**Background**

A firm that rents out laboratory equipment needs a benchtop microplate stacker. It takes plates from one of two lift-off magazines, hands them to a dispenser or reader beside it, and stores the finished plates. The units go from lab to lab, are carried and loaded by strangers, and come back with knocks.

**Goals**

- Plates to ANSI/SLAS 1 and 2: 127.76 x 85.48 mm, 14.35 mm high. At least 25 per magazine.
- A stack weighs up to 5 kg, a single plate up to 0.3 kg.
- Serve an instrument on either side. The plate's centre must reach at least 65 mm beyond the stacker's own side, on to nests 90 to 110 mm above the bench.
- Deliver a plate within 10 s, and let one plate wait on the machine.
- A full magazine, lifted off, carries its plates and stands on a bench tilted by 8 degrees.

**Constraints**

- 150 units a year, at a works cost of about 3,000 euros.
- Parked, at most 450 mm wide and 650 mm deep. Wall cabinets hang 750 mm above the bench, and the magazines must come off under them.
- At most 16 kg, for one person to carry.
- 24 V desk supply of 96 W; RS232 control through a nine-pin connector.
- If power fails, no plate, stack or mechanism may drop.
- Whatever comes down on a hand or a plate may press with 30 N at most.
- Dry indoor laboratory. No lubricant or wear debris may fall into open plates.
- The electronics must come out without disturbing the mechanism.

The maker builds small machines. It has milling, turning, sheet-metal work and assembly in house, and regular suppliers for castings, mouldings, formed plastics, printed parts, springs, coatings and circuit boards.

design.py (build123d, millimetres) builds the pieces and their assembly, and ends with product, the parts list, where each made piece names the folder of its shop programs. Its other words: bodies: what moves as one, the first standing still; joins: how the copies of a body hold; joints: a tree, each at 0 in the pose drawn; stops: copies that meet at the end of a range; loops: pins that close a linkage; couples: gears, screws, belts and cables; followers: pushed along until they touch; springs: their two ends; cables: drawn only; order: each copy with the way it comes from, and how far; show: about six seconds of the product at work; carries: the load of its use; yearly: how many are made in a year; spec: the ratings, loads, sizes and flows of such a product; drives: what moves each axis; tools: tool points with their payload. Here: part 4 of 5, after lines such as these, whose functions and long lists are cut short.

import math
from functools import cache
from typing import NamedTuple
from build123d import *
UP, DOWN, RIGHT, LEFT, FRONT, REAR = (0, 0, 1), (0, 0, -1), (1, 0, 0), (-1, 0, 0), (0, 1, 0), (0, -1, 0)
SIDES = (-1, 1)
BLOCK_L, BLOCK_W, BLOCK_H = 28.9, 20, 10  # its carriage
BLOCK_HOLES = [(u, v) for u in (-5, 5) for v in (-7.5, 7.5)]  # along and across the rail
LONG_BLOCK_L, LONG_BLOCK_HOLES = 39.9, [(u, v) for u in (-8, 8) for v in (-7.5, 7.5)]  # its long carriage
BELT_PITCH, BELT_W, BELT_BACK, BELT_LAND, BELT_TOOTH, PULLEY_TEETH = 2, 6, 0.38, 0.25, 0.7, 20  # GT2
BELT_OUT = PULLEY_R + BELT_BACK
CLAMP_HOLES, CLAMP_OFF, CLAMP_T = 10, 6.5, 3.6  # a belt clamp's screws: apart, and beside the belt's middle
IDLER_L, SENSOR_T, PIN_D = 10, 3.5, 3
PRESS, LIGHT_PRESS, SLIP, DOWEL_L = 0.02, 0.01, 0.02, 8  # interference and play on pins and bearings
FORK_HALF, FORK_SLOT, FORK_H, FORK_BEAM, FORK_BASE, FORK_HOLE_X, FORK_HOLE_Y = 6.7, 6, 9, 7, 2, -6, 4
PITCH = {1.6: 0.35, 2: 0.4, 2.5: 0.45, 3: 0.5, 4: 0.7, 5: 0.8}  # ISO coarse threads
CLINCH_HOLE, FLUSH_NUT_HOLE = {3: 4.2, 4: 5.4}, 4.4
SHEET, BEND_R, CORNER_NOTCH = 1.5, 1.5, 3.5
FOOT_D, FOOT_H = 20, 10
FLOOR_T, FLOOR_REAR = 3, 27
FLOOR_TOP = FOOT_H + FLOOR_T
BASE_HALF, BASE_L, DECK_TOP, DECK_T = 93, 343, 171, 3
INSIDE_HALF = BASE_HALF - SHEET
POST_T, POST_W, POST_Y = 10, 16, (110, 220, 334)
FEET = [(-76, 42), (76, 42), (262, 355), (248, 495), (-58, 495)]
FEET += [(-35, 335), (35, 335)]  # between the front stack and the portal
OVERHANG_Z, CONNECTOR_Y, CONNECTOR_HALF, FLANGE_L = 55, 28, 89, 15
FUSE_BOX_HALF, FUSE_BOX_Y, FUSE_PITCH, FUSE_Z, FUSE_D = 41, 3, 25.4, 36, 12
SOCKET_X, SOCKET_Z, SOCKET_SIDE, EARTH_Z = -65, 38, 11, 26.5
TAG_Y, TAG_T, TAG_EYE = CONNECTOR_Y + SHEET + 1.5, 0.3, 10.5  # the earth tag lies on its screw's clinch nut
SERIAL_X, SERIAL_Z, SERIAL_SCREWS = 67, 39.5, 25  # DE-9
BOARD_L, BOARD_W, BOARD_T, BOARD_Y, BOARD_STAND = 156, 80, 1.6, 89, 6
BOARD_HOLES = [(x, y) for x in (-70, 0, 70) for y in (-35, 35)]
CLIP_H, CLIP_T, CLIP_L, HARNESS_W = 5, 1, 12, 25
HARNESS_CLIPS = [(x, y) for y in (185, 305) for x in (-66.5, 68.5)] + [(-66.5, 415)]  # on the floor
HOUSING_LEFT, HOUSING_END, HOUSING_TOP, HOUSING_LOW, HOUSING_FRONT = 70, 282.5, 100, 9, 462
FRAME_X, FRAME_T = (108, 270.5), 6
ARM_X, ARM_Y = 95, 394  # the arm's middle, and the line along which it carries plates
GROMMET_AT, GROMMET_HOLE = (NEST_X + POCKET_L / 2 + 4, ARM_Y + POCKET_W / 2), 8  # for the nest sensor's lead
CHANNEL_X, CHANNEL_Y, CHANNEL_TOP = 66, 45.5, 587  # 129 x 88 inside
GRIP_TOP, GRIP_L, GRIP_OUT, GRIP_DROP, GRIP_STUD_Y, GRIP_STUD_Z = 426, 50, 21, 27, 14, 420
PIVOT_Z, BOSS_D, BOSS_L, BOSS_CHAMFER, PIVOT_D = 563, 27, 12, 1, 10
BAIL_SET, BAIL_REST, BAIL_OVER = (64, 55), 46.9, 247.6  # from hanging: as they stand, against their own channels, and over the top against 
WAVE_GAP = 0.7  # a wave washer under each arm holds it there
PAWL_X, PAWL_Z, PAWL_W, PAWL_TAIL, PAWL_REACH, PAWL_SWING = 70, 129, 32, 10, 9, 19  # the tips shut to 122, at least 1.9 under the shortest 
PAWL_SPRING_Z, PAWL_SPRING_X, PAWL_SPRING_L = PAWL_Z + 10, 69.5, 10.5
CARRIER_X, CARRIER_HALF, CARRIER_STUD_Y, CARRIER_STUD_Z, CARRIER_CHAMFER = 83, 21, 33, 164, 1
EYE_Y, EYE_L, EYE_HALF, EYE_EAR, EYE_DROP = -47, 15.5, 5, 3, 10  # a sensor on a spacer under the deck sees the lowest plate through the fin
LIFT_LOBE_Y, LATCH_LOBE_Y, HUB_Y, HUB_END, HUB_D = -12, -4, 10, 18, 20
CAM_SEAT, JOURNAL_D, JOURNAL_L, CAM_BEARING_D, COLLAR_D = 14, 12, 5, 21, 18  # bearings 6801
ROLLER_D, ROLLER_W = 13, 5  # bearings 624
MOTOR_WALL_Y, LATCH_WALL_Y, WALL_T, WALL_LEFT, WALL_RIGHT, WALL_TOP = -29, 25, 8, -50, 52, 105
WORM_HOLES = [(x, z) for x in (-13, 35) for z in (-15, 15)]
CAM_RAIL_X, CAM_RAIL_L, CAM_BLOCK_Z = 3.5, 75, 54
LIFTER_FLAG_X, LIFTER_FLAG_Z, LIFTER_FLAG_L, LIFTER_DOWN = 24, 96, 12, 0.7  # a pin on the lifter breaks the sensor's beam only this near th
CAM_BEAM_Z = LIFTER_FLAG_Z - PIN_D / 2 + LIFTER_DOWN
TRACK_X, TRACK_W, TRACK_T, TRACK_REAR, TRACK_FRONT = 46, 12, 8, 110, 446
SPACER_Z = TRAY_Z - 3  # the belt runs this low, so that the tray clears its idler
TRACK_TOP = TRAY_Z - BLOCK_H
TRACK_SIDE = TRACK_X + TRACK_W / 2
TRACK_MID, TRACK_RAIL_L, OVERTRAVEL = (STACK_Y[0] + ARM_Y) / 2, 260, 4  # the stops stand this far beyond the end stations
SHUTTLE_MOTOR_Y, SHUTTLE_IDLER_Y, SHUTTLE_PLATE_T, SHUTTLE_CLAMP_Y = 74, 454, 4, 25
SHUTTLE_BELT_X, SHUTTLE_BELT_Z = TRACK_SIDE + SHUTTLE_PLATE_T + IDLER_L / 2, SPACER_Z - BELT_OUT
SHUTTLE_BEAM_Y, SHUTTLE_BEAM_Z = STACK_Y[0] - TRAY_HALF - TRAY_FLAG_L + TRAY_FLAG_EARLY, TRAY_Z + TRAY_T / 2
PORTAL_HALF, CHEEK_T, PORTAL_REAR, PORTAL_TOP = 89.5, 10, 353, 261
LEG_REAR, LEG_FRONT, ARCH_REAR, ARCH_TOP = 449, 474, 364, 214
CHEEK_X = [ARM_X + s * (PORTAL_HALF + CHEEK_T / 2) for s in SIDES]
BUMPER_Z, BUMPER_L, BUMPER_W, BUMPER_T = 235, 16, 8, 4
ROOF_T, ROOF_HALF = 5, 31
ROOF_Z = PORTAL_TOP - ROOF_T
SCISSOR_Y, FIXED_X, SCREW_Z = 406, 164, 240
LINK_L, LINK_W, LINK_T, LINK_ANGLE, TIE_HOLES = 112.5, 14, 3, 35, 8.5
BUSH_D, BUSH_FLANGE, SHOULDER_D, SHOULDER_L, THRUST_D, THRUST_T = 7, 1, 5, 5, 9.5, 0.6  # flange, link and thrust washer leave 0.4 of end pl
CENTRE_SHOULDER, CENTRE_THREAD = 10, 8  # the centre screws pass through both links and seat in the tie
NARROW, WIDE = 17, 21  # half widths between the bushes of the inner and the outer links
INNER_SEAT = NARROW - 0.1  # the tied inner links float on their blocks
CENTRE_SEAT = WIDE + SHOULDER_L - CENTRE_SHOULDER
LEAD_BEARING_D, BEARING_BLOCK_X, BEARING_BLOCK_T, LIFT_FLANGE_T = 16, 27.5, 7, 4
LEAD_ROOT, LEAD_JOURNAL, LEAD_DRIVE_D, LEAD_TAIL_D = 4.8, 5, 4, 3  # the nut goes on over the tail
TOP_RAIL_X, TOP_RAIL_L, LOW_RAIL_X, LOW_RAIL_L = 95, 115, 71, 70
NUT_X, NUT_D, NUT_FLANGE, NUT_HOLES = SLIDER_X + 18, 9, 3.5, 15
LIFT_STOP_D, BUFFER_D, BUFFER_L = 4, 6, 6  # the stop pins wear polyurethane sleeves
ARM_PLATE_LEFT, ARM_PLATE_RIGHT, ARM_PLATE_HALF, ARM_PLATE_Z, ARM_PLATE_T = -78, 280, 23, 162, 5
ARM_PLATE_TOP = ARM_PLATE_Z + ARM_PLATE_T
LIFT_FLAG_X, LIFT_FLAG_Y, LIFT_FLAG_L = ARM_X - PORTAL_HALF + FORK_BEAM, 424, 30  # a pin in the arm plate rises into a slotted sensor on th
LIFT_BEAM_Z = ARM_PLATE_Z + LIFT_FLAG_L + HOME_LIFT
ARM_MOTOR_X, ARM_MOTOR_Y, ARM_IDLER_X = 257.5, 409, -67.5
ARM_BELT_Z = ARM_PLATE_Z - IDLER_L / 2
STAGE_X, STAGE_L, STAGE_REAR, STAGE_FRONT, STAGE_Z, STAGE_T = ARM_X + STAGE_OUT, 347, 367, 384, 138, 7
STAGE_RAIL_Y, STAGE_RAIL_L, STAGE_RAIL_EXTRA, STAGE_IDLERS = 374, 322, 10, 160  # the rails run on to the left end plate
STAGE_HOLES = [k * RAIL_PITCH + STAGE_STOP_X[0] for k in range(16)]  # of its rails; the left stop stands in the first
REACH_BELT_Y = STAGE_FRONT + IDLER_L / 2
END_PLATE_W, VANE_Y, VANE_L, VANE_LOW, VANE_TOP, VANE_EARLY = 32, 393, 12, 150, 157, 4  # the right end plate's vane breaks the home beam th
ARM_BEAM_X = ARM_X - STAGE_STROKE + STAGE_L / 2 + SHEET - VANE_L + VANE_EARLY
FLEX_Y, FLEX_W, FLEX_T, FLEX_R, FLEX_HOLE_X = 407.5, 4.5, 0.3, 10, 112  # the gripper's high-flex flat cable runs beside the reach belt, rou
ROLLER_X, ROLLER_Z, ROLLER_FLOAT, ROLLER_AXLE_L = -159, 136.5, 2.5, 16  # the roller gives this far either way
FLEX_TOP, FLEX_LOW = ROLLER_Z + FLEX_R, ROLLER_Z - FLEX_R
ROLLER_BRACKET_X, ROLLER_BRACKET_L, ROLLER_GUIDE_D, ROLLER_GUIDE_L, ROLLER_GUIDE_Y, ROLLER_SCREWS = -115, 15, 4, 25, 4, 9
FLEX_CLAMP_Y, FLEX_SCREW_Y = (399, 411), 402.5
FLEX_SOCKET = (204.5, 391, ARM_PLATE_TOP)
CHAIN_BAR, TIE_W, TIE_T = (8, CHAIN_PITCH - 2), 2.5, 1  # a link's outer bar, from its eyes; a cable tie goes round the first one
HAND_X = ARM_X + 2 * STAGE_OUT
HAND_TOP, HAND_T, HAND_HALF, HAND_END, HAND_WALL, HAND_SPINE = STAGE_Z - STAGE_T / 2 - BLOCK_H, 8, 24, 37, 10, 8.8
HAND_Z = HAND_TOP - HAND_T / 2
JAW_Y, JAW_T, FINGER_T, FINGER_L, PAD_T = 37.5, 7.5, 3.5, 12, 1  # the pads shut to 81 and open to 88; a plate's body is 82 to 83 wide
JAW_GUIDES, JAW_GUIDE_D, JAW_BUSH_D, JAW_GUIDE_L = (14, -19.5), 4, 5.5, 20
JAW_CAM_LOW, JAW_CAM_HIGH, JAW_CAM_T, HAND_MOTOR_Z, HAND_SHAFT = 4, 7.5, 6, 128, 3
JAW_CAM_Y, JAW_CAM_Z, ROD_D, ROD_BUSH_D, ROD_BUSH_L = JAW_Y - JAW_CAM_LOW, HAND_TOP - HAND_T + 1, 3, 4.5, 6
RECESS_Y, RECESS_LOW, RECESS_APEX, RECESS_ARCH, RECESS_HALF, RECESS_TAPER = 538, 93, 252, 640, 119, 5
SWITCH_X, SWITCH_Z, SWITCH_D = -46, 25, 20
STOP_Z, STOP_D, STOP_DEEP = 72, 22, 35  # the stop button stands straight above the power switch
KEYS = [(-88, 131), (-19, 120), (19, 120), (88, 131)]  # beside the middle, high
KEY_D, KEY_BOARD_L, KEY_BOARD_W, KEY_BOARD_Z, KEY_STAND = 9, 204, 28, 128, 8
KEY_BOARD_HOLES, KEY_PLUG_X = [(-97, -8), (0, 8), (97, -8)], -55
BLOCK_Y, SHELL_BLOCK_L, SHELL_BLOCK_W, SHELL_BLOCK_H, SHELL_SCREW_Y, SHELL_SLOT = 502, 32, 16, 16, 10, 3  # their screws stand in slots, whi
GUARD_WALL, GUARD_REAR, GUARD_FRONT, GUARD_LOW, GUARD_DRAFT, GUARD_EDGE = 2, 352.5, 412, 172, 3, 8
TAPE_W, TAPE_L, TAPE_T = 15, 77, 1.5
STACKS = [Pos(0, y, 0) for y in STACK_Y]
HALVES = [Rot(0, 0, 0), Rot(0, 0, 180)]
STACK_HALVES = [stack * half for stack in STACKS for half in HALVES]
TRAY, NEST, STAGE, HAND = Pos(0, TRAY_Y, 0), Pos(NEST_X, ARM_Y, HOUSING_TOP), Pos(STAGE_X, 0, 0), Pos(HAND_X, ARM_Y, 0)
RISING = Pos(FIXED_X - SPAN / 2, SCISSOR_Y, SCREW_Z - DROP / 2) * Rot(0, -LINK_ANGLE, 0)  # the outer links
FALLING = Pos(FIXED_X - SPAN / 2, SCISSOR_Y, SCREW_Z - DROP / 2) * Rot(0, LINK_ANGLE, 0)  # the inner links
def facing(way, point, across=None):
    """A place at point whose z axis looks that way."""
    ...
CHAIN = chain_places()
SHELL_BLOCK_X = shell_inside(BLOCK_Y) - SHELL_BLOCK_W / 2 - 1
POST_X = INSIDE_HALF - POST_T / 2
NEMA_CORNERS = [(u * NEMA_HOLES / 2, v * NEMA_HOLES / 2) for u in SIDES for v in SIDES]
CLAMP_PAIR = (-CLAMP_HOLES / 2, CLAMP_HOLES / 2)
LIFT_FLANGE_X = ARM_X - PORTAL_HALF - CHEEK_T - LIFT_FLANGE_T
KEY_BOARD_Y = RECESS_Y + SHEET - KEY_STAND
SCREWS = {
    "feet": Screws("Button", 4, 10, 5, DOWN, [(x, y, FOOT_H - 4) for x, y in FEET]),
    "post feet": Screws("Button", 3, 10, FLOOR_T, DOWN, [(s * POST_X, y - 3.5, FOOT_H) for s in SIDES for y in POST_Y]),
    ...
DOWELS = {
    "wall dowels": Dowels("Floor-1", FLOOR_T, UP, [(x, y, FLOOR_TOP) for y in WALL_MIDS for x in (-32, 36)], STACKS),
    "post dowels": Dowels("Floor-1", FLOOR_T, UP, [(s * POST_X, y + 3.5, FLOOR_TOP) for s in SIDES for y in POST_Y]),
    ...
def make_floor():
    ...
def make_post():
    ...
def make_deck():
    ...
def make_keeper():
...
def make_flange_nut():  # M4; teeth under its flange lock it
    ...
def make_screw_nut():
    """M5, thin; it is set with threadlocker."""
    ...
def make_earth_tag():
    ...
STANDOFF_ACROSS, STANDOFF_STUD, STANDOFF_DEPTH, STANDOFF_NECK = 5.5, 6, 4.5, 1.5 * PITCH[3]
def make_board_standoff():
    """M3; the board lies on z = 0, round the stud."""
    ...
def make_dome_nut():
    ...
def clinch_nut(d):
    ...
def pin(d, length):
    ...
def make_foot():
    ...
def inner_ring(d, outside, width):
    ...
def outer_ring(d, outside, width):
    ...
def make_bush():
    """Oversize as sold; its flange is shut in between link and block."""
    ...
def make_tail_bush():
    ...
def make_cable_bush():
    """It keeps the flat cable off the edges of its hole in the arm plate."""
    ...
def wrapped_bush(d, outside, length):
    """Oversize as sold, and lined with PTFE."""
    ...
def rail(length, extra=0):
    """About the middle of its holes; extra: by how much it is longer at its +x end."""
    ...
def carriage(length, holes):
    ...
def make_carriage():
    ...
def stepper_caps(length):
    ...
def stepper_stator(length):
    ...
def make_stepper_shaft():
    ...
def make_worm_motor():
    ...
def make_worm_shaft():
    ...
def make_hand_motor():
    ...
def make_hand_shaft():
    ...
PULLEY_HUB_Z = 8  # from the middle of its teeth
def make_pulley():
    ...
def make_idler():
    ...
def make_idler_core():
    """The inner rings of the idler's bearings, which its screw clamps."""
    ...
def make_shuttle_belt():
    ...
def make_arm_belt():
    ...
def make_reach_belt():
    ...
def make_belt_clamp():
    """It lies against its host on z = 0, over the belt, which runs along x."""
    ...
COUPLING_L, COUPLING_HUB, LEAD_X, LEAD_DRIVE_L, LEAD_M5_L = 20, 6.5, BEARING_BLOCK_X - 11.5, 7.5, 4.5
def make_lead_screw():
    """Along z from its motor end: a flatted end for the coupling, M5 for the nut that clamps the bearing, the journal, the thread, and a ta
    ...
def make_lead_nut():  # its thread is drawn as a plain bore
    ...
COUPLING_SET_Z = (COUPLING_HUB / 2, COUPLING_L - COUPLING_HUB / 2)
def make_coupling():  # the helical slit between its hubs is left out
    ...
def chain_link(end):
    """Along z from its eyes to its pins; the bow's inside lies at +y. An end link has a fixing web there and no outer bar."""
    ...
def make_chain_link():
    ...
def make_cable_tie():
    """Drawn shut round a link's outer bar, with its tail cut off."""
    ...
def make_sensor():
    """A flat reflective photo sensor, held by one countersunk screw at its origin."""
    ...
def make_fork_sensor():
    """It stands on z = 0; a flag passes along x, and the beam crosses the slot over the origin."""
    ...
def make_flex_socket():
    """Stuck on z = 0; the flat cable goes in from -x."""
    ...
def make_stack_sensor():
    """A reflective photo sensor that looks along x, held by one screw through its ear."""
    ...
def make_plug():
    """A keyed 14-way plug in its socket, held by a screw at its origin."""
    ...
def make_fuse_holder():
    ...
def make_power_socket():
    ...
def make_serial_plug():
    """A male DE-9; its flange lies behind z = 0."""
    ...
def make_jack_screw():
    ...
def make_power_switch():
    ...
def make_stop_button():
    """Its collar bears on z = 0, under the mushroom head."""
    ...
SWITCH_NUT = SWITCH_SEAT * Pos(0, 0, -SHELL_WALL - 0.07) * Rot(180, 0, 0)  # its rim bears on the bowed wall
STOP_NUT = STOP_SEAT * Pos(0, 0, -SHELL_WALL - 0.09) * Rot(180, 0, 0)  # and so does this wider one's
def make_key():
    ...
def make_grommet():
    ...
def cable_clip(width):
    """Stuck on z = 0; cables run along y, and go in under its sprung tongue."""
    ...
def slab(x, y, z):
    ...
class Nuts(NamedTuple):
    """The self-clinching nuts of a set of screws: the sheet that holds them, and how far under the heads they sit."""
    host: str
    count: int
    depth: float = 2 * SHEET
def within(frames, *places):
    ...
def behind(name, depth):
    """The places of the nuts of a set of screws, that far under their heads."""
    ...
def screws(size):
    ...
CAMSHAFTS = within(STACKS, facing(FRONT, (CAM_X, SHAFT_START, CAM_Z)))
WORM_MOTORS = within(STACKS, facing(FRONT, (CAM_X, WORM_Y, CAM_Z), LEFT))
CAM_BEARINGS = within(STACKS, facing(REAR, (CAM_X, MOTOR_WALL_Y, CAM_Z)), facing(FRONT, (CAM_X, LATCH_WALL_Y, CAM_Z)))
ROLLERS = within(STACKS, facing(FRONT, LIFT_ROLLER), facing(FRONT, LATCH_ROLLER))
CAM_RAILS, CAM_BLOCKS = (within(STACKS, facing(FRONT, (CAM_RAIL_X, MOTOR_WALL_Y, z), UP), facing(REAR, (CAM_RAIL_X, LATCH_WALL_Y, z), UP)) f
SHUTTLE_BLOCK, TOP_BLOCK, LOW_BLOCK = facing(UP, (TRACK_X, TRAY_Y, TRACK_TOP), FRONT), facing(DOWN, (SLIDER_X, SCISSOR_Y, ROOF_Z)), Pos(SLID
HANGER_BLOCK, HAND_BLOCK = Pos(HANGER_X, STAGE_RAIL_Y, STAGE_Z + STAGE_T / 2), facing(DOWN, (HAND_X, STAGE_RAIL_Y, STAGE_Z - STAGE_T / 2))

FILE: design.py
HANGER_RAIL, STAGE_RAIL = (facing((0, 0, s), (STAGE_X + (STAGE_HOLES[0] + STAGE_HOLES[-1]) / 2, STAGE_RAIL_Y, STAGE_Z + s * STAGE_T / 2)) for s in (1, -1))
SHUTTLE_MOTOR = facing(RIGHT, (TRACK_SIDE, SHUTTLE_MOTOR_Y, SHUTTLE_BELT_Z))
LIFT_MOTOR = facing(RIGHT, (LIFT_FLANGE_X, SCISSOR_Y, SCREW_Z), UP)
ARM_MOTOR = facing(DOWN, (ARM_MOTOR_X, ARM_MOTOR_Y, ARM_PLATE_TOP))
HAND_MOTOR = HAND * facing(DOWN, (0, JAW_CAM_Y, HAND_MOTOR_Z))
PULLEYS = [SHUTTLE_MOTOR * Pos(0, 0, SHUTTLE_BELT_X - TRACK_SIDE), ARM_MOTOR * Pos(0, 0, ARM_PLATE_TOP - ARM_BELT_Z)]
IDLERS = [place * Pos(0, 0, -IDLER_L / 2) for name in ("shuttle idler", "arm idler") for place in SCREWS[name].places] + [STAGE * facing(FRONT, (s * STAGE_IDLERS, REACH_BELT_Y, STAGE_Z)) for s in SIDES]
CABLE_ROLLER = STAGE * ROLLER_AXLE * Pos(0, 0, -CABLE_ROLLER_L / 2)
CABLE_CLAMPS = [Pos(ARM_X, FLEX_SCREW_Y, FLEX_TOP - SHEET), Pos(HAND_X, FLEX_SCREW_Y, FLEX_LOW)]
CLAMPS = [
    TRAY * facing(DOWN, (SHUTTLE_BELT_X, SHUTTLE_CLAMP_Y, SPACER_Z), REAR),
    STAGE * facing(REAR, (0, ARM_MOTOR_Y + BELT_OUT, ARM_BELT_Z), LEFT),
    facing(DOWN, (ARM_X, REACH_BELT_Y, STAGE_Z + BELT_OUT), LEFT),
    facing(UP, (HAND_X, REACH_BELT_Y, STAGE_Z - BELT_OUT)),
]
COUPLING = facing(RIGHT, (LEAD_X + COUPLING_HUB - COUPLING_L, SCISSOR_Y, SCREW_Z), DOWN)
LEAD_BEARING = facing(RIGHT, (BEARING_BLOCK_X, SCISSOR_Y, SCREW_Z))
LINK_SIDES = [Rot(0, 0, 180), Location()]  # rear, front
OUTER_EYES = within(within([RISING], *LINK_SIDES), *[facing(FRONT, (k * LINK_L / 2, WIDE, 0)) for k in (-1, 0, 1)])
INNER_EYES = within(within([FALLING], *LINK_SIDES), *[facing(FRONT, (k * LINK_L / 2, NARROW, 0)) for k in SIDES])
END_EYES = [place for n, place in enumerate(OUTER_EYES) if n % 3 != 1] + within(INNER_EYES, Pos(0, 0, INNER_SEAT - NARROW))
CENTRE_EYES = within(within([RISING], *LINK_SIDES), facing(FRONT, (0, CENTRE_SEAT, 0)))
JAWS = within([HAND], *HALVES)
JAW_GUIDE_SEATS = within(JAWS, *[facing(FRONT, (x, -JAW_Y, HAND_Z)) for x in JAW_GUIDES])
BAIL_PIVOTS = within(STACK_HALVES, PIVOT_STUD * Pos(0, 0, SHEET))
FORKS = [
    *within(STACKS, facing(FRONT, (LIFTER_FLAG_X, MOTOR_WALL_Y, CAM_BEAM_Z), UP)), facing(DOWN, (ARM_BEAM_X, VANE_Y, ARM_PLATE_Z)),
    facing(LEFT, (TRACK_SIDE, SHUTTLE_BEAM_Y, SHUTTLE_BEAM_Z), FRONT), facing(RIGHT, (ARM_X - PORTAL_HALF, LIFT_FLAG_Y, LIFT_BEAM_Z), DOWN),
]
CLINCHED = {
    "connector panel": Nuts("Connector panel-1", 2, FLOOR_T + SHEET), "rear panel": Nuts("Connector panel-1", 2), "earth": Nuts("Connector panel-1", 1, SHEET), "fuse box": Nuts("Fuse box-1", 2), "cover top": Nuts("Rear panel-1", 2),
    "cover left": Nuts("Side panel-1", 4), "cover right": Nuts("Side panel-2", 4), "nest": Nuts("Side housing-1", 6, 2 + SHEET), "nest sensor": Nuts("Side housing-1", 1, SENSOR_T + SHEET),
    "deck tongue": Nuts("Deck-1", 2, SCREWS["deck tongue"].grip),
}
FUSES = [facing(REAR, (k * FUSE_PITCH, FUSE_BOX_Y, FUSE_Z)) for k in (-1, 0, 1)]
SERIAL = facing(REAR, (SERIAL_X, CONNECTOR_Y + SHEET, SERIAL_Z))
FACE = Pos(ARM_X, 0, 0)
LEG_CLIPS = [facing(LEFT, (CHEEK_X[0] - CHEEK_T / 2, (LEG_REAR + LEG_FRONT) / 2, z)) for z in (100, 205)]  # they keep the lift's cable off the arm
BOARD_SEATS, EARTH_TAG = [Pos(x, BOARD_Y + y, FLOOR_TOP + BOARD_STAND) for x, y in BOARD_HOLES], facing(FRONT, (SOCKET_X, TAG_Y, EARTH_Z))
MAGAZINE_NUTS = within(STACK_HALVES, *[stud * Pos(0, 0, NUT_SEAT) for stud in GRIP_STUDS + CARRIER_STUDS])

if __name__ == "__main__":
    post, side_panel, frame, cheek, channel, grip, boss, pivot_pin = make_post(), make_side_panel(), make_housing_frame(), make_cheek(), make_channel(), make_grip(), make_pivot_boss(), make_pivot_pin()
    magazine_base, bail, pawl, carrier, dome_nut, foot, bush = make_magazine_base(), make_bail(), make_pawl(), make_pawl_carrier(), make_dome_nut(), make_foot(), make_bush()
    motor_wall, latch_wall, camshaft, cam, lifter, platform, yoke = make_motor_wall(), make_latch_wall(), make_camshaft(), make_cam(), make_lifter(), make_platform(), make_yoke()
    worm_motor, worm_shaft, worm_plate, outer_link, inner_link, keeper, jaw = make_worm_motor(), make_worm_shaft(), make_cam_motor_plate(), make_outer_link(), make_inner_link(), make_keeper(), make_jaw()
    shell_block, idler_core, pad, tape = make_shell_block(), make_idler_core(), slab(2 * HAND_HALF - 12, FINGER_L - 2, PAD_T), slab(TAPE_W, TAPE_L, TAPE_T)
    assembly = Compound(children=[
        Location() * make_floor(),  # Floor-1
        *[Pos(s * POST_X, y, 0) * post for s in SIDES for y in POST_Y],  # Post
        Location() * make_deck(),  # Deck-1
        *[place * keeper for place in STACK_HALVES],  # Magazine keeper
        *[Pos(x, 0, 0) * side_panel for x in (-BASE_HALF, INSIDE_HALF)],  # Side panel
        Location() * make_rear_panel(),  # Rear panel-1
        Location() * make_rear_cover(),  # Rear cover-1
        Location() * make_connector_panel(),  # Connector panel-1
        Location() * make_fuse_box(),  # Fuse box-1
        Location() * make_housing(),  # Side housing-1
        *[Pos(x, 0, 0) * frame for x in FRAME_X],  # Housing frame
        NEST * make_nest(),  # Nest-1
        *[place * magazine_base for place in STACKS],  # Magazine base
        *[place * channel for place in STACK_HALVES],  # Channel
        *[place * Pos(CHANNEL_X, 0, GRIP_TOP) * grip for place in STACK_HALVES],  # Finger grip
        *[place * boss for place in BAIL_PIVOTS],  # Pivot boss
        *[place * pivot_pin for place in BAIL_PIVOTS],  # Pivot pin
        *[place * Pos(0, 0, PIVOT_Z) * Rot(s * angle, 0, 0) * bail for place, s, angle in zip(STACKS, SIDES, BAIL_SET)],  # Bail
        *[place * carrier for place in STACK_HALVES],  # Pawl carrier
        *[place * Pos(PAWL_X, 0, PAWL_Z) * pawl for place in STACK_HALVES],  # Pawl
        *[place * facing(RIGHT, (PAWL_SPRING_X, 0, PAWL_SPRING_Z)) * make_pawl_spring() for place in STACK_HALVES],  # Pawl spring
        *[place * motor_wall for place in STACKS],  # Motor wall
        *[place * latch_wall for place in STACKS],  # Latch wall
        *[place * worm_plate for place in STACKS],  # Cam motor plate
        *[place * camshaft for place in CAMSHAFTS],  # Camshaft
        *[place * cam for place in CAMSHAFTS],  # Cam
        *[place * lifter for place in STACKS],  # Lifter
        *[place * platform for place in STACKS],  # Platform
        *[place * yoke for place in STACKS],  # Yoke
        Location() * make_track(),  # Track-1
        TRAY * make_tray(),  # Shuttle tray-1
        TRAY * make_tray_spacer(),  # Tray spacer-1
        Location() * make_shuttle_plate(),  # Shuttle motor plate-1
        Location() * make_idler_post(),  # Idler post-1
        *[Pos(x, 0, 0) * cheek for x in CHEEK_X],  # Portal cheek
        Location() * make_beam(),  # Portal beam-1
        Location() * make_roof(),  # Portal roof-1
        Location() * make_fixed_pivot(),  # Fixed pivot-1
        Location() * make_bearing_block(),  # Bearing block-1
        Location() * make_lift_flange(),  # Lift motor flange-1
        Location() * make_slider(),  # Slider-1
        Location() * make_saddle(),  # Saddle-1
        Location() * make_low_pivot(),  # Low pivot-1

        *[RISING * side * Pos(0, WIDE + BUSH_FLANGE, 0) * outer_link for side in LINK_SIDES],  # Outer link
        *[FALLING * side * Pos(0, NARROW + BUSH_FLANGE, 0) * inner_link for side in LINK_SIDES],  # Inner link
        FALLING * make_tie(),  # Link tie-1
        Location() * make_arm_plate(),  # Arm plate-1
        Location() * make_hanger(),  # Hanger-1
        STAGE * make_stage_bar(),  # Stage bar-1
        STAGE * Pos(-STAGE_L / 2 - SHEET, 0, 0) * make_end_plate(),  # End plate-1
        STAGE * Pos(STAGE_L / 2, 0, 0) * make_vane_plate(),  # Vane plate-1
        CABLE_ROLLER * make_cable_roller(),  # Cable roller-1
        STAGE * make_roller_fork(),  # Roller fork-1
        STAGE * make_roller_bracket(),  # Roller bracket-1
        *[STAGE * place * make_roller_spring() for place in ROLLER_GUIDES],  # Roller spring
        *[place * make_cable_clamp() for place in CABLE_CLAMPS],  # Cable clamp
        STAGE * make_riser(),  # Riser-1
        Location() * make_chain_bracket(),  # Chain bracket-1
        Location() * make_chain_post(),  # Chain post-1
        HAND * make_hand(),  # Gripper body-1
        HAND * make_hand_cover(),  # Gripper cover-1
        *[place * jaw for place in JAWS],  # Jaw
        HAND * Pos(0, JAW_CAM_Y, JAW_CAM_Z) * make_jaw_cam(),  # Jaw cam-1
        HAND * facing(FRONT, (0, -JAW_Y - JAW_T, HAND_Z)) * make_push_rod(),  # Push rod-1
        HAND * facing(REAR, (0, JAW_CAM_Y - JAW_CAM_LOW, HAND_Z)) * make_shoe(),  # Push shoe-1
        HAND * facing(FRONT, (0, JAW_Y, HAND_Z)) * make_jaw_shoe(),  # Jaw shoe-1
        *[place * Pos(0, 0, JAW_Y - HAND_END + HAND_WALL) * make_jaw_spring() for place in JAW_GUIDE_SEATS],  # Jaw spring
        FACE * make_shell(),  # Front shell-1
        FACE * make_window(),  # Window-1
        FACE * make_fascia(),  # Fascia-1
        *[Pos(ARM_X + s * SHELL_BLOCK_X, BLOCK_Y, FLOOR_TOP + SHELL_BLOCK_H / 2) * Rot(0, 90 - 90 * s, 0) * shell_block for s in SIDES],  # Shell block
        FACE * make_guard(),  # Guard-1
        Pos(0, BOARD_Y, FLOOR_TOP + BOARD_STAND) * make_main_board(),  # Main board-1
        facing(FRONT, (ARM_X, KEY_BOARD_Y - BOARD_T, KEY_BOARD_Z), LEFT) * make_key_board(),  # Key board-1
        *[place * worm_motor for place in WORM_MOTORS],  # Cam motor
        *[place * worm_shaft for place in WORM_MOTORS],  # Cam motor shaft
        *[place * stepper_caps(40) for place in (SHUTTLE_MOTOR, LIFT_MOTOR)],  # Stepper caps
        *[place * stepper_stator(40) for place in (SHUTTLE_MOTOR, LIFT_MOTOR)],  # Stepper stator
        *[place * make_stepper_shaft() for place in (SHUTTLE_MOTOR, LIFT_MOTOR * Rot(0, 0, 180))],  # Stepper shaft
        ARM_MOTOR * stepper_caps(48),  # Arm motor caps-1
        ARM_MOTOR * stepper_stator(48),  # Arm motor stator-1
        ARM_MOTOR * make_stepper_shaft(),  # Arm motor shaft-1
        HAND_MOTOR * make_hand_motor(),  # Grip motor-1
        HAND_MOTOR * Rot(0, 0, -90) * make_hand_shaft(),  # Grip motor shaft-1
        *[place * inner_ring(JOURNAL_D, CAM_BEARING_D, JOURNAL_L) for place in CAM_BEARINGS],  # Cam bearing inner
        *[place * outer_ring(JOURNAL_D, CAM_BEARING_D, JOURNAL_L) for place in CAM_BEARINGS],  # Cam bearing outer
        *[place * inner_ring(4, ROLLER_D, ROLLER_W) for place in ROLLERS],  # Roller inner
        *[place * outer_ring(4, ROLLER_D, ROLLER_W) for place in ROLLERS],  # Roller outer
        LEAD_BEARING * inner_ring(5, LEAD_BEARING_D, 5),  # Screw bearing inner-1
        LEAD_BEARING * outer_ring(5, LEAD_BEARING_D, 5),  # Screw bearing outer-1
        *[place * bush for place in OUTER_EYES + INNER_EYES],  # Bush
        facing(LEFT, (FIXED_X - 11, SCISSOR_Y, SCREW_Z)) * make_tail_bush(),  # Tail bush-1
        Pos(FLEX_HOLE_X, FLEX_Y, ARM_PLATE_TOP) * make_cable_bush(),  # Cable bush-1
        *[HAND * place * Pos(0, 0, -HAND_WALL) * wrapped_bush(JAW_GUIDE_D, JAW_BUSH_D, HAND_WALL) for place in JAW_BORES],  # Jaw bush
        HAND * ROD_BORE * Pos(0, 0, -ROD_BUSH_L) * wrapped_bush(ROD_D, ROD_BUSH_D, ROD_BUSH_L),  # Rod bush-1
        *[place * shoulder_screw(SHOULDER_D, SHOULDER_L, 4, 5.5, 9, 3.5) for place in END_EYES],  # Pivot screw
        *[place * Pos(0, 0, BUSH_FLANGE + LINK_T) * ring(SHOULDER_D + 0.1, THRUST_D, THRUST_T) for place in OUTER_EYES + INNER_EYES],  # Thrust washer
        *[place * shoulder_screw(SHOULDER_D, CENTRE_SHOULDER, 4, CENTRE_THREAD, 9, 3.5) for place in CENTRE_EYES],  # Centre screw
        *[place * shoulder_screw(JAW_GUIDE_D, JAW_GUIDE_L, 3, 6, 7, 3) for place in JAW_GUIDE_SEATS],  # Jaw guide
        *[STAGE * place * shoulder_screw(ROLLER_GUIDE_D, ROLLER_GUIDE_L, 3, 6, 7, 3) for place in ROLLER_GUIDES],  # Roller guide
        *[place * rail(CAM_RAIL_L) for place in CAM_RAILS],  # Cam rail
        *[place * make_carriage() for place in CAM_BLOCKS],  # Cam carriage
        facing(UP, (TRACK_X, TRACK_MID, TRACK_TOP), FRONT) * rail(TRACK_RAIL_L),  # Shuttle rail-1
        SHUTTLE_BLOCK * make_carriage(),  # Shuttle carriage-1
        facing(DOWN, (TOP_RAIL_X, SCISSOR_Y, ROOF_Z)) * rail(TOP_RAIL_L),  # Top rail-1
        TOP_BLOCK * make_carriage(),  # Top carriage-1
        Pos(LOW_RAIL_X, SCISSOR_Y, ARM_PLATE_TOP) * rail(LOW_RAIL_L),  # Low rail-1
        LOW_BLOCK * make_carriage(),  # Low carriage-1
        HANGER_RAIL * rail(STAGE_RAIL_L, STAGE_RAIL_EXTRA),  # Hanger rail-1
        HANGER_BLOCK * carriage(LONG_BLOCK_L, LONG_BLOCK_HOLES),  # Hanger carriage-1
        STAGE_RAIL * rail(STAGE_RAIL_L, STAGE_RAIL_EXTRA),  # Stage rail-1
        HAND_BLOCK * make_carriage(),  # Stage carriage-1
        facing(RIGHT, (LEAD_X, SCISSOR_Y, SCREW_Z), DOWN) * make_lead_screw(),  # Lead screw-1
        LEAD_BEARING * Rot(180, 0, 0) * make_screw_nut(),  # Screw nut-1
        facing(RIGHT, (NUT_X, SCISSOR_Y, SCREW_Z)) * make_lead_nut(),  # Lead nut-1
        COUPLING * make_coupling(),  # Coupling-1
        *[place * make_pulley() for place in PULLEYS],  # Pulley
        *[place * make_idler() for place in IDLERS],  # Idler
        *[place * idler_core for place in IDLERS],  # Idler core
        facing(RIGHT, (SHUTTLE_BELT_X, SHUTTLE_MOTOR_Y, SHUTTLE_BELT_Z)) * make_shuttle_belt(),  # Shuttle belt-1
        Pos(ARM_IDLER_X, ARM_MOTOR_Y, ARM_BELT_Z) * make_arm_belt(),  # Arm belt-1
        facing(REAR, (STAGE_X - STAGE_IDLERS, REACH_BELT_Y, STAGE_Z)) * make_reach_belt(),  # Reach belt-1
        *[place * make_belt_clamp() for place in CLAMPS],  # Belt clamp
        CHAIN[0] * chain_link("arm"),  # Chain top end-1
        *[place * make_chain_link() for place in CHAIN[1:-1]],  # Chain link
        CHAIN[-1] * chain_link("base"),  # Chain foot end-1
        CHAIN[1] * make_cable_tie(),  # Cable tie-1
        *[place * facing(FRONT, (0, FINGER_T - JAW_Y - JAW_T, HAND_TOP - HAND_T - FINGER_L / 2 - 1)) * pad for place in JAWS],  # Jaw pad
        *[facing(REAR, (x + s * (CHEEK_T - TAPE_W) / 2, PORTAL_REAR, GUARD_LOW + TAPE_L / 2)) * tape for x, s in zip(CHEEK_X, SIDES)],  # Guard tape
        facing(RIGHT, (CHEEK_X[1] + CHEEK_T / 2, ARCH_REAR - BUMPER_W / 2, BUMPER_Z)) * slab(BUMPER_W, BUMPER_L, BUMPER_T),  # Guard bumper-1
        NEST * facing(UP, SCREWS["nest sensor"].points[0]) * make_sensor(),  # Sensor-1
        *[place * make_fork_sensor() for place in FORKS],  # Fork sensor
        *[stack * facing(DOWN, SCREWS["stack sensors"].points[0], FRONT) * make_stack_sensor() for stack in STACKS],  # Stack sensor
        *[place * ring(3.2, 6, EYE_DROP) for place in behind("stack sensors", EYE_EAR)],  # Sensor spacer
        Pos(*GROMMET_AT, HOUSING_TOP) * make_grommet(),  # Grommet-1
        *[Pos(x, y, FLOOR_TOP) * cable_clip(HARNESS_W) for x, y in HARNESS_CLIPS],  # Harness clip
        *[place * cable_clip(CLIP_H) for place in LEG_CLIPS],  # Cable clip
        *[facing(SCREWS[name].way, SCREWS[name].points[0], way) * make_plug() for name, way in (("arm plug", UP), ("lift plug", FRONT))],  # Plug
        Pos(FLEX_SOCKET) * make_flex_socket(),  # Flat cable socket-1
        *[place * make_fuse_holder() for place in FUSES],  # Fuse holder
        *[place * Pos(0, 0, -SHEET - 3) * nut(FUSE_D, 15, 3) for place in FUSES],  # Fuse nut
        facing(REAR, (SOCKET_X, CONNECTOR_Y, SOCKET_Z)) * make_power_socket(),  # Power socket-1
        SERIAL * make_serial_plug(),  # Serial plug-1
        *[SERIAL * Pos(s * SERIAL_SCREWS / 2, 0, SHEET) * make_jack_screw() for s in SIDES],  # Jack screw
        FACE * SWITCH_SEAT * make_power_switch(),  # Power switch-1
        FACE * SWITCH_NUT * ring(SWITCH_D, 24, 4),  # Switch nut-1
        FACE * STOP_SEAT * make_stop_button(),  # Stop button-1
        FACE * STOP_NUT * ring(STOP_D, 28, 4),  # Stop nut-1
        *[facing(FRONT, (ARM_X + x, KEY_BOARD_Y, z)) * make_key() for x, z in KEYS],  # Key
        *[Pos(x, y, FOOT_H) * foot for x, y in FEET],  # Foot
        *[Pos(x, y, FLOOR_TOP) * clinch_nut(4) for x, y in FEET],  # Clinch nut M4
        *[place * clinch_nut(3) for name, nuts in CLINCHED.items() for place in behind(name, nuts.depth)[: nuts.count]],  # Clinch nut M3
        *[place * Rot(180, 0, 0) * make_board_standoff() for place in BOARD_SEATS],  # Board standoff
        EARTH_TAG * make_earth_tag(),  # Earth tag-1
        *[facing(REAR, (ARM_X + x, RECESS_Y + SHEET, KEY_BOARD_Z + z)) * ring(3, CLINCH_HOLE[3], KEY_STAND) for x, z in KEY_BOARD_HOLES],  # Key standoff
        *[place * pin(3, STUD_L) for place in within(STACK_HALVES, *CLINCH_STUDS)],  # Stud
        *[place * pin(4, PIVOT_STUD_L) for place in within(STACK_HALVES, PIVOT_STUD)],  # Pivot stud
        *[place * ring(3, FLUSH_NUT_HOLE, SHEET) for place in within(STACK_HALVES, *WING_STUDS)],  # Flush nut
        *[place * Pos(0, 0, STUD_L) * set_screw(3, STUD_L) for place in within(STACK_HALVES, *WING_STUDS)],  # Collar screw
        *[place * Pos(0, 0, BOSS_L) * ring(10.5, 20, WAVE_GAP) for place in BAIL_PIVOTS],  # Wave washer
        *[place * Pos(0, 0, NUT_SEAT) * dome_nut for place in within(STACK_HALVES, *COLLAR_STUDS)],  # Dome nut
        *[place * nut(3, 5.5, 2.4) for place in (*MAGAZINE_NUTS, *within(BOARD_SEATS, Pos(0, 0, BOARD_T)), EARTH_TAG * Pos(0, 0, TAG_T))],  # Nut M3
        *[place * make_flange_nut() for name, depth in (("shuttle idler", IDLER_L + SHUTTLE_PLATE_T), ("arm idler", IDLER_L + ARM_PLATE_T), ("tensioner", SCREWS["tensioner"].grip)) for place in behind(name, depth)],  # Flange nut
        *[place * facing(FRONT, (PAWL_X, -CARRIER_HALF, PAWL_Z)) * pin(PIN_D, 2 * CARRIER_HALF) for place in STACK_HALVES],  # Pawl pin
        *[place * facing(RIGHT, (-HUB_D / 2, 0, CAM_PIN_Z)) * ring(1.8, PIN_D, HUB_D) for place in CAMSHAFTS],  # Cam pin
        *[place * Pos(0, 0, -TRACK_T) * pin(PIN_D, 16) for place in TRACK_STOPS],  # Track stop
        *[place * Pos(0, 0, -these.grip) * pin(PIN_D, DOWEL_L) for these in DOWELS.values() for place in these.places],  # Dowel
        *[place * LIFTER_FLAG * Pos(0, 0, -LIFTER_FLAG_L) * pin(PIN_D, LIFTER_FLAG_L) for place in STACKS],  # Lifter flag
        *[place * Pos(0, 0, -ROOF_T) * pin(LIFT_STOP_D, 12) for place in LIFT_STOPS],  # Lift stop
        *[place * ring(LIFT_STOP_D - 0.1, BUFFER_D, BUFFER_L) for place in LIFT_STOPS],  # Lift buffer
        LIFT_FLAG * pin(PIN_D, LIFT_FLAG_L),  # Lift flag-1
        STAGE * ROLLER_AXLE * Pos(0, 0, -ROLLER_AXLE_L / 2) * pin(PIN_D, ROLLER_AXLE_L),  # Roller axle-1
        *[STAGE * place * Pos(0, 0, -STAGE_T / 2 - 12) * pin(PIN_D, 24) for place in STAGE_STOPS],  # Stage stop
        *[place * facing(LEFT, (-COLLAR_D / 2, 0, SHAFT_SET_Z)) * set_screw(SHAFT_SET_D, 6) for place in CAMSHAFTS],  # Set screw M5
        *[place * set_screw(3, 5) for place in within(PULLEYS, facing(RIGHT, (7, 0, PULLEY_HUB_Z))) + [COUPLING * facing(RIGHT, (x, 0, z)) for x, z in zip((7, 6.5), COUPLING_SET_Z)]],  # Set screw M3
        HAND * facing(FRONT, (0, JAW_CAM_Y + 3.5, JAW_CAM_Z + JAW_CAM_T - 2)) * set_screw(2, 2.5),  # Set screw M2-1
        *screws("Button screw M3x5"),  # Button screw M3x5
        *screws("Button screw M3x6"),  # Button screw M3x6
        *screws("Button screw M3x8"),  # Button screw M3x8
        *screws("Button screw M3x10"),  # Button screw M3x10
        *screws("Button screw M3x16"),  # Button screw M3x16
        *screws("Button screw M4x6"),  # Button screw M4x6
        *screws("Button screw M4x8"),  # Button screw M4x8
        *screws("Button screw M4x10"),  # Button screw M4x10
        *screws("Button screw M4x12"),  # Button screw M4x12
        *screws("Button screw M4x20"),  # Button screw M4x20
        *screws("Button screw M4x30"),  # Button screw M4x30
        *screws("Cap screw M1.6x3"),  # Cap screw M1.6x3
        *screws("Cap screw M2.5x20"),  # Cap screw M2.5x20
        *screws("Cap screw M3x6"),  # Cap screw M3x6
        *screws("Cap screw M3x8"),  # Cap screw M3x8
        *screws("Cap screw M3x10"),  # Cap screw M3x10
        *screws("Cap screw M3x12"),  # Cap screw M3x12
        *screws("Cap screw M3x16"),  # Cap screw M3x16
        *screws("Cap screw M3x30"),  # Cap screw M3x30
        *screws("Cap screw M3x35"),  # Cap screw M3x35
        *screws("Cap screw M4x10"),  # Cap screw M4x10
        *screws("Cap screw M4x12"),  # Cap screw M4x12
        *screws("Cap screw M4x20"),  # Cap screw M4x20
        *screws("Countersunk screw M3x6"),  # Countersunk screw M3x6
        *screws("Countersunk screw M3x8"),  # Countersunk screw M3x8
        *screws("Countersunk screw M3x10"),  # Countersunk screw M3x10
        *screws("Countersunk screw M4x12"),  # Countersunk screw M4x12
    ])


# Names of copies


def each(name, *numbers):
    return [f"{name}-{n}" for n in numbers]


def first(name, count, skip=0):
    return each(name, *range(skip + 1, skip + count + 1))

def fixings(name, unit=None):
    """The copies of a set of screws, or only those of one of its sub-assemblies."""
    these = SCREWS[name]
    skip = sum(len(other.places) for other in list(SCREWS.values())[: list(SCREWS).index(name)] if other.size == these.size)
    return first(these.size, len(these.places), skip) if unit is None else first(these.size, len(these.points), skip + (unit - 1) * len(these.points))


def screws_of(body, unit=None):
    return [copy for name, these in SCREWS.items() if these.body == body for copy in fixings(name, unit)]


def clinch_nuts(name):
    return first("Clinch nut M3", CLINCHED[name].count, sum(other.count for other in list(CLINCHED.values())[: list(CLINCHED).index(name)]))


def dowels(*names):
    hosts = [name for name, these in DOWELS.items() for _ in these.places]
    return [f"Dowel-{n}" for n, name in enumerate(hosts, 1) if name in names]


def in_channel(name, places, n):
    return first(name, len(places), (n - 1) * len(places))


def spot(place):
    return [round(v, 3) for v in place.position]


def way_of(place, sign=1):
    return tuple(round(sign * v, 3) + 0 for v in Plane(place).z_dir)


# Pieces

BLACK_ANODISED, SATIN, PUTTY, SHELL_GREY, BLACK = "#1c1c1f anodised", "brushed aluminium", "#dedcd6 paint", "#d6d6d2 plastic", "black plastic"
MADE = {
    ("aluminium 5052-H32", SATIN): ["Floor", "Deck", "Rear panel", "Channel", "End plate", "Cable clamp"],
    ("aluminium 5052-H32", BLACK_ANODISED): ["Vane plate"],
    ("aluminium 5052-H32", "#e8e8e4 paint"): ["Fascia"],
    ("steel DC01", PUTTY): ["Side panel", "Rear cover", "Connector panel", "Fuse box", "Side housing"],
    ("steel DC01", "zinc steel"): ["Cam motor plate"],
    ("aluminium 6061-T6", "aluminium"): ["Post", "Housing frame", "Nest", "Motor wall", "Latch wall", "Lifter", "Platform", "Magazine keeper", "Track", "Shuttle tray", "Tray spacer", "Shuttle motor plate", "Idler post", "Chain post"],
    ("aluminium 6061-T6", "#5a5b58 anodised"): ["Yoke"],
    ("aluminium 6061-T6", BLACK_ANODISED): ["Portal cheek", "Portal beam", "Portal roof", "Fixed pivot", "Bearing block", "Lift motor flange", "Slider", "Saddle", "Low pivot", "Link tie", "Arm plate", "Hanger", "Stage bar", "Riser", "Roller fork", "Chain bracket", "Gripper body", "Jaw", "Pivot pin"],
    ("stainless steel 304", "brushed stainless steel"): ["Outer link", "Inner link", "Pawl spring", "Jaw spring", "Roller spring", "Gripper cover"],
    ("stainless steel 303", "stainless steel"): ["Pawl", "Camshaft"],
    ("brass C360", "brass"): ["Jaw cam"],
    ("acetal (POM)", BLACK): ["Magazine base", "Pawl carrier", "Pivot boss", "Cam", "Cable roller", "Roller bracket", "Push shoe", "Jaw shoe"],
    ("PA12", BLACK): ["Bail", "Finger grip"],
    ("ABS", SHELL_GREY): ["Shell block"],
    ("PETG", "clear"): ["Guard"],
    ("acrylic", "clear"): ["Window"],
    ("FR4", "green"): ["Main board"],
    ("FR4", BLACK): ["Key board"],
    ("stainless steel 303", "ground steel"): ["Push rod"],
}


def bought(name, material, finish, grams, threads=(), **more):
    return {"bought": name, "material": material, "finish": finish, "grams": round(grams, 2), **({"threads": list(threads)} if threads else {}), **more}


def thread(d, start, end, male=False, pitch=None):
    return {"male": male, "d": d, "pitch": pitch or PITCH[d], "from": list(start), "to": list(end)}


def guide(name, length, kind="standard", kilonewtons=1.86, grams=16, pattern=BLOCK_HOLES):
    unit = f"profile rail and carriage miniature 9, {kind}, {length} long, {kilonewtons} kN"
    holes = [thread(3, (u, v, BLOCK_H), (u, v, BLOCK_H - 3)) for u, v in pattern]
    return {f"{name} rail": bought(unit, "bearing steel", "ground steel", 0.38 * length), f"{name} carriage": bought(unit, "bearing steel", "ground steel", grams, holes)}


def stepper(name, length, torque, stator_grams):
    unit = f"hybrid stepper motor NEMA 17, {length} long, 1.8 degrees, 1.5 A, {torque} N m, with socket"
    holes = [thread(3, (u, v, 0), (u, v, -5.5)) for u, v in NEMA_CORNERS]
    return {f"{name} caps": bought(unit, "aluminium", "aluminium", 53, holes), f"{name} stator": bought(unit, "electrical steel", "black paint", stator_grams), f"{name} shaft": bought(unit, "stainless steel", "stainless steel", 4)}


def timing_belt(centres):
    length = 2 * round(centres + PULLEY_TEETH * BELT_PITCH / 2)
    return bought(f"timing belt round-tooth 2 mm, 6 wide, endless, {length} long", "rubber", "black rubber", 0.0073 * length, flexible=True)


WORM_MOTOR, GRIP_MOTOR = "DC worm gear motor 24 V 1.2 A, 30 rpm, 1.8 N m, D shaft 8 x 18", "micro metal gear motor N20, 12 V, 30 rpm, 0.2 N m, with encoder"
LEAD_SCREW, IDLER, DRAG_CHAIN = "lead screw Acme 1/4-20 (6.35 x 1.27) with flanged acetal nut, runs dry, ends machined", "idler pulley GT2, 20 teeth, on ball bearings, bore 4", "drag chain 10 x 10, pitch 20, radius 28, with end links"
FUSE_HOLDER = "panel fuse holder M12 with fuse 5 x 20, F 1.25 A 250 V"
STANDARDS = {"Cap": "ISO4762", "Button": "ISO7380", "Countersunk": "ISO10642"}
PIECES = {
    **{name: {"folder": name.lower().replace(" ", "_"), "material": material, "finish": finish} for (material, finish), names in MADE.items() for name in names},
    "Front shell": {"folder": "front_shell", "material": "ABS", "finish": SHELL_GREY, "inside": "#77787b plastic"},
    "Cam motor": bought(WORM_MOTOR, "zinc", "zinc steel", 390, [thread(4, (-x, z, 0), (-x, z, -6)) for x, z in WORM_HOLES]),
    "Cam motor shaft": bought(WORM_MOTOR, "steel", "steel", 19),
    **stepper("Stepper", 40, 0.42, 223),
    **stepper("Arm motor", 48, 0.55, 313),
    "Grip motor": bought(GRIP_MOTOR, "steel", "zinc steel", 11, [thread(1.6, (s * 4.5, 0, 0), (s * 4.5, 0, -1.5)) for s in SIDES]),
    "Grip motor shaft": bought(GRIP_MOTOR, "steel", "steel", 0.8),
    **{f"{name} {race}": {"bought": f"BEARING {size}"} for name, size in (("Cam bearing", 6801), ("Roller", 624), ("Screw bearing", 625)) for race in ("inner", "outer")},
    "Bush": bought("flanged plain bush 5 x 7 x 4, flange 11, plastic", "plastic", "#d8d2b0 plastic", 0.2),
    "Cable bush": bought("flanged plain bush 5 x 7 x 5, flange 11, plastic", "plastic", "#d8d2b0 plastic", 0.2),
    "Tail bush": bought("flanged plain bush 3 x 4.5 x 5, flange 7.5, plastic", "plastic", "#d8d2b0 plastic", 0.1),
    "Jaw bush": bought(f"wrapped composite bush {JAW_GUIDE_D} x {JAW_BUSH_D} x {HAND_WALL}", "steel", "tinned", 0.8),
    "Rod bush": bought(f"wrapped composite bush {ROD_D} x {ROD_BUSH_D} x {ROD_BUSH_L}", "steel", "tinned", 0.4),
    "Pivot screw": bought(f"shoulder screw {SHOULDER_D} x {SHOULDER_L}, M4, stainless", "stainless steel", "stainless steel", 2.8, [thread(4, (0, 0, 0), (0, 0, -5.5), True)]),
    "Thrust washer": bought(f"plain thrust washer {SHOULDER_D} x {THRUST_D} x {THRUST_T}, plastic", "plastic", "#d8d2b0 plastic", 0.04),
    "Centre screw": bought(f"shoulder screw 5 x {CENTRE_SHOULDER}, M4, stainless", "stainless steel", "stainless steel", 3.8, [thread(4, (0, 0, 0), (0, 0, -CENTRE_THREAD), True)]),
    "Jaw guide": bought("shoulder screw 4 x 20, M3, stainless", "stainless steel", "stainless steel", 3.1, [thread(3, (0, 0, 0), (0, 0, -6), True)]),
    "Roller guide": bought(f"shoulder screw {ROLLER_GUIDE_D} x {ROLLER_GUIDE_L}, M3, stainless", "stainless steel", "stainless steel", 3.6, [thread(3, (0, 0, 0), (0, 0, -6), True)]),
    **guide("Cam", CAM_RAIL_L),
    **guide("Shuttle", TRACK_RAIL_L),
    **guide("Top", TOP_RAIL_L),
    **guide("Low", LOW_RAIL_L),
    **guide("Stage", STAGE_RAIL_L),
    **guide("Hanger", STAGE_RAIL_L, "long", 2.55, 26, LONG_BLOCK_HOLES),  # 18.6 N m in pitch
    "Lead screw": bought(LEAD_SCREW, "stainless steel", "stainless steel", 27, [thread(LEAD_JOURNAL, (0, 0, LEAD_DRIVE_L), (0, 0, LEAD_DRIVE_L + LEAD_M5_L), True, 0.8)]),
    "Lead nut": bought(LEAD_SCREW, "acetal (POM)", "#c9c9c4 plastic", 1.3, [thread(3, (s * NUT_HOLES / 2, 0, NUT_FLANGE), (s * NUT_HOLES / 2, 0, 0)) for s in SIDES]),
    "Screw nut": {"bought": "ISO4035 M5"},
    "Coupling": bought("flexible helical beam coupling 5 x 4, 15 x 20, 0.8 N m, with set screws", "aluminium", "aluminium", 8, [thread(3, (7.5, 0, z), (2.5, 0, z)) for z in COUPLING_SET_Z]),
    "Pulley": bought("flanged GT2 pulley, 20 teeth, for a 6 mm belt, bore 5, one set screw", "aluminium", "aluminium", 6, [thread(3, (8, 0, PULLEY_HUB_Z), (2.5, 0, PULLEY_HUB_Z))]),
    "Idler": bought(IDLER, "aluminium", "aluminium", 3.5),
    "Idler core": bought(IDLER, "bearing steel", "steel", 1.8),
    "Sensor spacer": bought(f"aluminium round spacer M3 x {EYE_DROP}, plain, outside 6", "aluminium", "aluminium", 0.55),
    "Shuttle belt": timing_belt(SHUTTLE_IDLER_Y - SHUTTLE_MOTOR_Y),
    "Arm belt": timing_belt(ARM_MOTOR_X - ARM_IDLER_X),
    "Reach belt": timing_belt(2 * STAGE_IDLERS),
    "Belt clamp": bought("toothed clamp plate for a 6 mm GT2 belt", "aluminium", BLACK_ANODISED, 1.8, [thread(3, (u, CLAMP_OFF, 0), (u, CLAMP_OFF, CLAMP_T)) for u in CLAMP_PAIR]),
    **{name: bought(DRAG_CHAIN, "PA6-GF30", BLACK, 2.2) for name in ("Chain top end", "Chain link", "Chain foot end")},
    "Jaw pad": bought("self-adhesive rubber pad 36 x 10 x 1", "rubber", "black rubber", 0.4),
    "Guard tape": bought("self-adhesive hook-and-loop tape 15 x 77, mated pair", "fabric", "#2a2624 fabric", 1),
    "Guard bumper": bought(f"self-adhesive rubber bumper {BUMPER_L} x {BUMPER_W} x {BUMPER_T}", "rubber", "black rubber", 0.6),
    "Sensor": bought("reflective photo sensor 5 V 20 mA, range 1 to 25 mm, flat, with lead", "plastic", BLACK, 1.5),
    "Fork sensor": bought(f"slotted photo sensor 5 V 15 mA, slot {FORK_SLOT}, aperture 0.5, L-shaped, with lead", "plastic", BLACK, 2),
    "Stack sensor": bought("reflective photo sensor 5 V 20 mA, range 1 to 25 mm, end-looking, with lead", "plastic", BLACK, 2),
    "Grommet": bought("rubber grommet for an 8 mm hole, 8 x 5, 1.5 mm panel", "rubber", "black rubber", 0.5, flexible=True),
    "Harness clip": bought(f"self-adhesive flat cable clip, opening {HARNESS_W} x {CLIP_H}", "PA6", "#e8e6dc plastic", 1.1),
    "Cable clip": bought(f"self-adhesive cable clip, opening {CLIP_H} x {CLIP_H}", "PA6", BLACK, 0.4),
    "Cable tie": bought(f"cable tie {TIE_W} x 100, nylon, 80 N", "PA6", BLACK, 0.15, flexible=True),
    "Plug": bought("keyed plug and panel socket, 14 ways, 3 A", "PA6", BLACK, 4),
    "Flat cable socket": bought("socket with 8-way high-flex flat cable (rolled copper 0.025, 10 million bends at R10), pitch 0.5, 0.5 A, self-adhesive, with lead", "PA6", "#ecebe6 plastic", 0.6),
    "Fuse holder": bought(FUSE_HOLDER, "bakelite", BLACK, 7, [thread(FUSE_D, (0, 0, 0), (0, 0, -12), True, 1)]),
    "Fuse nut": bought("panel nut M12 x 1", "PA6", BLACK, 0.5, [thread(FUSE_D, (0, 0, 0), (0, 0, 3), pitch=1)]),
    "Power socket": bought("snap-in DC panel socket 5.5 x 2.1, 24 V 5 A", "PA6", BLACK, 4),
    "Serial plug": bought("D-sub DE-9 panel plug, 4-40 threads", "zinc steel", "black paint", 7, [thread(2.85, (s * SERIAL_SCREWS / 2, 0, 0), (s * SERIAL_SCREWS / 2, 0, -4.5), pitch=0.635) for s in SIDES]),
    "Jack screw": bought("D-sub jack screw 4-40", "brass", "nickel", 0.9, [thread(2.85, (0, 0, 0), (0, 0, -5.5), True, 0.635)]),
    "Power switch": bought("round rocker switch, threaded body M20 x 1, 1-pole, 6 A", "PA6", BLACK, 5, [thread(SWITCH_D, (0, 0, 0), (0, 0, -12), True, 1)]),
    "Switch nut": bought("ring nut M20 x 1, knurled", "PA6", BLACK, 0.6, [thread(SWITCH_D, (0, 0, 0), (0, 0, 4), pitch=1)]),
    "Stop button": bought("emergency stop button, threaded body M22 x 1, red head 30 on a yellow collar, latching, turn to release, one positive-opening contact, 24 V DC 6 A", "PA6", "#c01818 plastic", 35, [thread(STOP_D, (0, 0, 0), (0, 0, -12), True, 1)]),
    "Stop nut": bought("ring nut M22 x 1, knurled", "PA6", BLACK, 1, [thread(STOP_D, (0, 0, 0), (0, 0, 4), pitch=1)]),
    "Key": bought("tactile key switch 8 x 8 with round cap 9, 24 V 50 mA", "plastic", "#50565c plastic", 0.8),
    "Foot": bought("rubber foot 20 x 10 with steel washer, screw hole M4, 9 kg", "rubber", "black rubber", 3.4),
    "Clinch nut M4": {"bought": "CLINCH M4"},
    "Clinch nut M3": {"bought": "CLINCH M3"},
    "Board standoff": bought("male-female hexagon standoff M3 x 6 + 6, 5.5 across flats, brass", "brass", "brass", 1.41, [thread(3, (0, 0, -STANDOFF_NECK), (0, 0, -STANDOFF_STUD), True), thread(3, (0, 0, BOARD_STAND), (0, 0, BOARD_STAND - STANDOFF_DEPTH))]),
    "Key standoff": {"bought": f"STANDOFF M3x{KEY_STAND}"},
    "Stud": {"bought": f"STUD M3x{STUD_L}"},
    "Pivot stud": {"bought": f"STUD M4x{PIVOT_STUD_L}"},
    "Flush nut": bought("self-clinching flush nut M3 for 1.5 sheet, stainless", "stainless steel", "stainless steel", 0.1, [thread(3, (0, 0, 0), (0, 0, SHEET))]),
    "Collar screw": {"bought": f"ISO4026 M3x{STUD_L}", "finish": "stainless steel"},
    "Wave washer": bought("light wave spring washer 10.5 x 20, free height 1.8, 40 N at 0.7", "spring steel", "stainless steel", 0.5, flexible=True),  # drawn as a ring of its fitted height
    "Dome nut": {"bought": "DIN1587 M3"},
    "Nut M3": {"bought": "ISO4032 M3"},
    "Flange nut": bought("serrated flange nut M4, class 8, zinc plated", "steel, class 8", "zinc steel", 1.46, [thread(4, (0, 0, 0), (0, 0, 4.6))]),
    "Earth tag": bought("solder tag M3, straight", "brass, tinned", "tinned", 0.11),
    "Pawl pin": bought(f"hinge pin {PIN_D} x {2 * CARRIER_HALF:g} for plastics, one end knurled, stainless", "stainless steel", "stainless steel", 1.9),  # its knurl bites in the front lug; drawn plain
    "Cam pin": bought(f"slotted spring pin ISO 8752 {PIN_D} x {HUB_D}, heavy duty", "spring steel", "oiled spring steel", 0.7, flexible=True),
    "Track stop": {"bought": f"ISO2338 {PIN_D}x16"},
    "Dowel": {"bought": f"ISO2338 {PIN_D}x{DOWEL_L}"},
    "Lifter flag": {"bought": f"ISO2338 {PIN_D}x{LIFTER_FLAG_L}"},
    "Lift stop": bought(f"hardened dowel pin {LIFT_STOP_D} m6 x 12, steel, ISO 8734", "hardened steel, 60 HRC", "ground steel", 1.18),
    "Lift buffer": bought(f"polyurethane buffer sleeve {LIFT_STOP_D} x {BUFFER_D} x {BUFFER_L}, 90 Shore A", "polyurethane", "black rubber", 0.11),
    "Lift flag": {"bought": f"ISO2338 {PIN_D}x{LIFT_FLAG_L}"},
    "Roller axle": {"bought": f"ISO2338 {PIN_D}x{ROLLER_AXLE_L}"},
    "Stage stop": {"bought": f"ISO2338 {PIN_D}x24"},
    "Set screw M5": {"bought": f"ISO4026 M{SHAFT_SET_D}x6"},
    "Set screw M3": {"bought": "ISO4026 M3x5"},
    "Set screw M2": {"bought": "ISO4026 M2x2.5"},
    **{these.size: {"bought": f"{STANDARDS[these.head]} M{these.d}x{these.length}", "finish": "stainless steel"} for these in SCREWS.values()},
    SCREWS["nut"].size: bought("socket cap screw M3 x 35, fully threaded, stainless", "stainless steel", "stainless steel", 1.9, [thread(3, (0, 0, 0), (0, 0, -SCREWS["nut"].length), True)]),
}

# What moves, and how

UNITS, HALF_NUMBERS, JAW_NAMES = (1, 2), (1, 2, 3, 4), {1: "rear jaw", 2: "front jaw"}
CHAIN_BODIES = ["arm", *[f"chain {n}" for n in range(1, len(CHAIN) - 1)], "base"]
BODIES = {
    "base": ["Floor-1"],
    **{f"cam {k}": [f"{name}-{k}" for name in ("Camshaft", "Cam", "Cam pin", "Set screw M5", "Cam motor shaft")] + each("Cam bearing inner", 2 * k - 1, 2 * k) for k in UNITS},
    **{f"lifter {k}": [f"Lifter-{k}", f"Lifter flag-{k}", f"Platform-{k}", f"Cam carriage-{2 * k - 1}", f"Roller inner-{2 * k - 1}", *screws_of("lifter", k)] for k in UNITS},
    **{f"yoke {k}": [f"Yoke-{k}", f"Cam carriage-{2 * k}", f"Roller inner-{2 * k}", *screws_of("yoke", k)] for k in UNITS},
    **{f"roller {n}": [f"Roller outer-{n}"] for n in HALF_NUMBERS},
    **{f"pawl {n}": [f"Pawl-{n}"] for n in HALF_NUMBERS},
    **{f"bail {k}": [f"Bail-{k}"] for k in UNITS},
    "shuttle": ["Shuttle tray-1", "Tray spacer-1", "Shuttle carriage-1", "Belt clamp-1", *screws_of("shuttle")],
    "shuttle pulley": ["Pulley-1", "Stepper shaft-1", "Set screw M3-1"],
    "arm": ["Arm plate-1", "Hanger-1", "Low pivot-1", "Low rail-1", "Hanger carriage-1", "Belt clamp-3", "Cable clamp-1", "Cable bush-1", "Flat cable socket-1", "Chain bracket-1", "Chain top end-1", "Arm motor caps-1", "Arm motor stator-1", "Arm belt-1", "Idler core-2", "Flange nut-2", "Fork sensor-3", "Lift flag-1", "Plug-1", *each("Pivot screw", 5, 8), *screws_of("arm")],
    "lead screw": ["Lead screw-1", "Screw nut-1", "Coupling-1", "Stepper shaft-2", "Screw bearing inner-1", *each("Set screw M3", 3, 4)],
    "upper slider": ["Slider-1", "Top carriage-1", "Lead nut-1", *each("Pivot screw", 6, 7), *screws_of("upper slider")],  # the lead nut counts to it, since it backs off only if the arm is held up
    "lower slider": ["Saddle-1", "Low carriage-1", *each("Pivot screw", 2, 3), *screws_of("lower slider")],
    "inner links": [*first("Inner link", 2), "Link tie-1", *first("Bush", 4, 6), *first("Thrust washer", 4, 6), *first("Centre screw", 2), *screws_of("inner links")],
    "rear link": ["Outer link-1", *first("Bush", 3), *first("Thrust washer", 3)],
    "front link": ["Outer link-2", *first("Bush", 3, 3), *first("Thrust washer", 3, 3)],
    "arm pulley": ["Pulley-2", "Arm motor shaft-1", "Set screw M3-2"],
    "stage": ["Stage bar-1", "Riser-1", "Flange nut-3", "Belt clamp-2", "Reach belt-1", "Hanger rail-1", "Stage rail-1", "End plate-1", "Vane plate-1", "Roller bracket-1", *first("Roller spring", 2), *first("Stage stop", 2), *each("Idler core", 3, 4), *screws_of("stage")],
    **{f"idler {n}": [f"Idler-{n}"] for n in HALF_NUMBERS},
    "roller fork": ["Roller fork-1", "Roller axle-1", *first("Roller guide", 2)],
    "cable roller": ["Cable roller-1"],
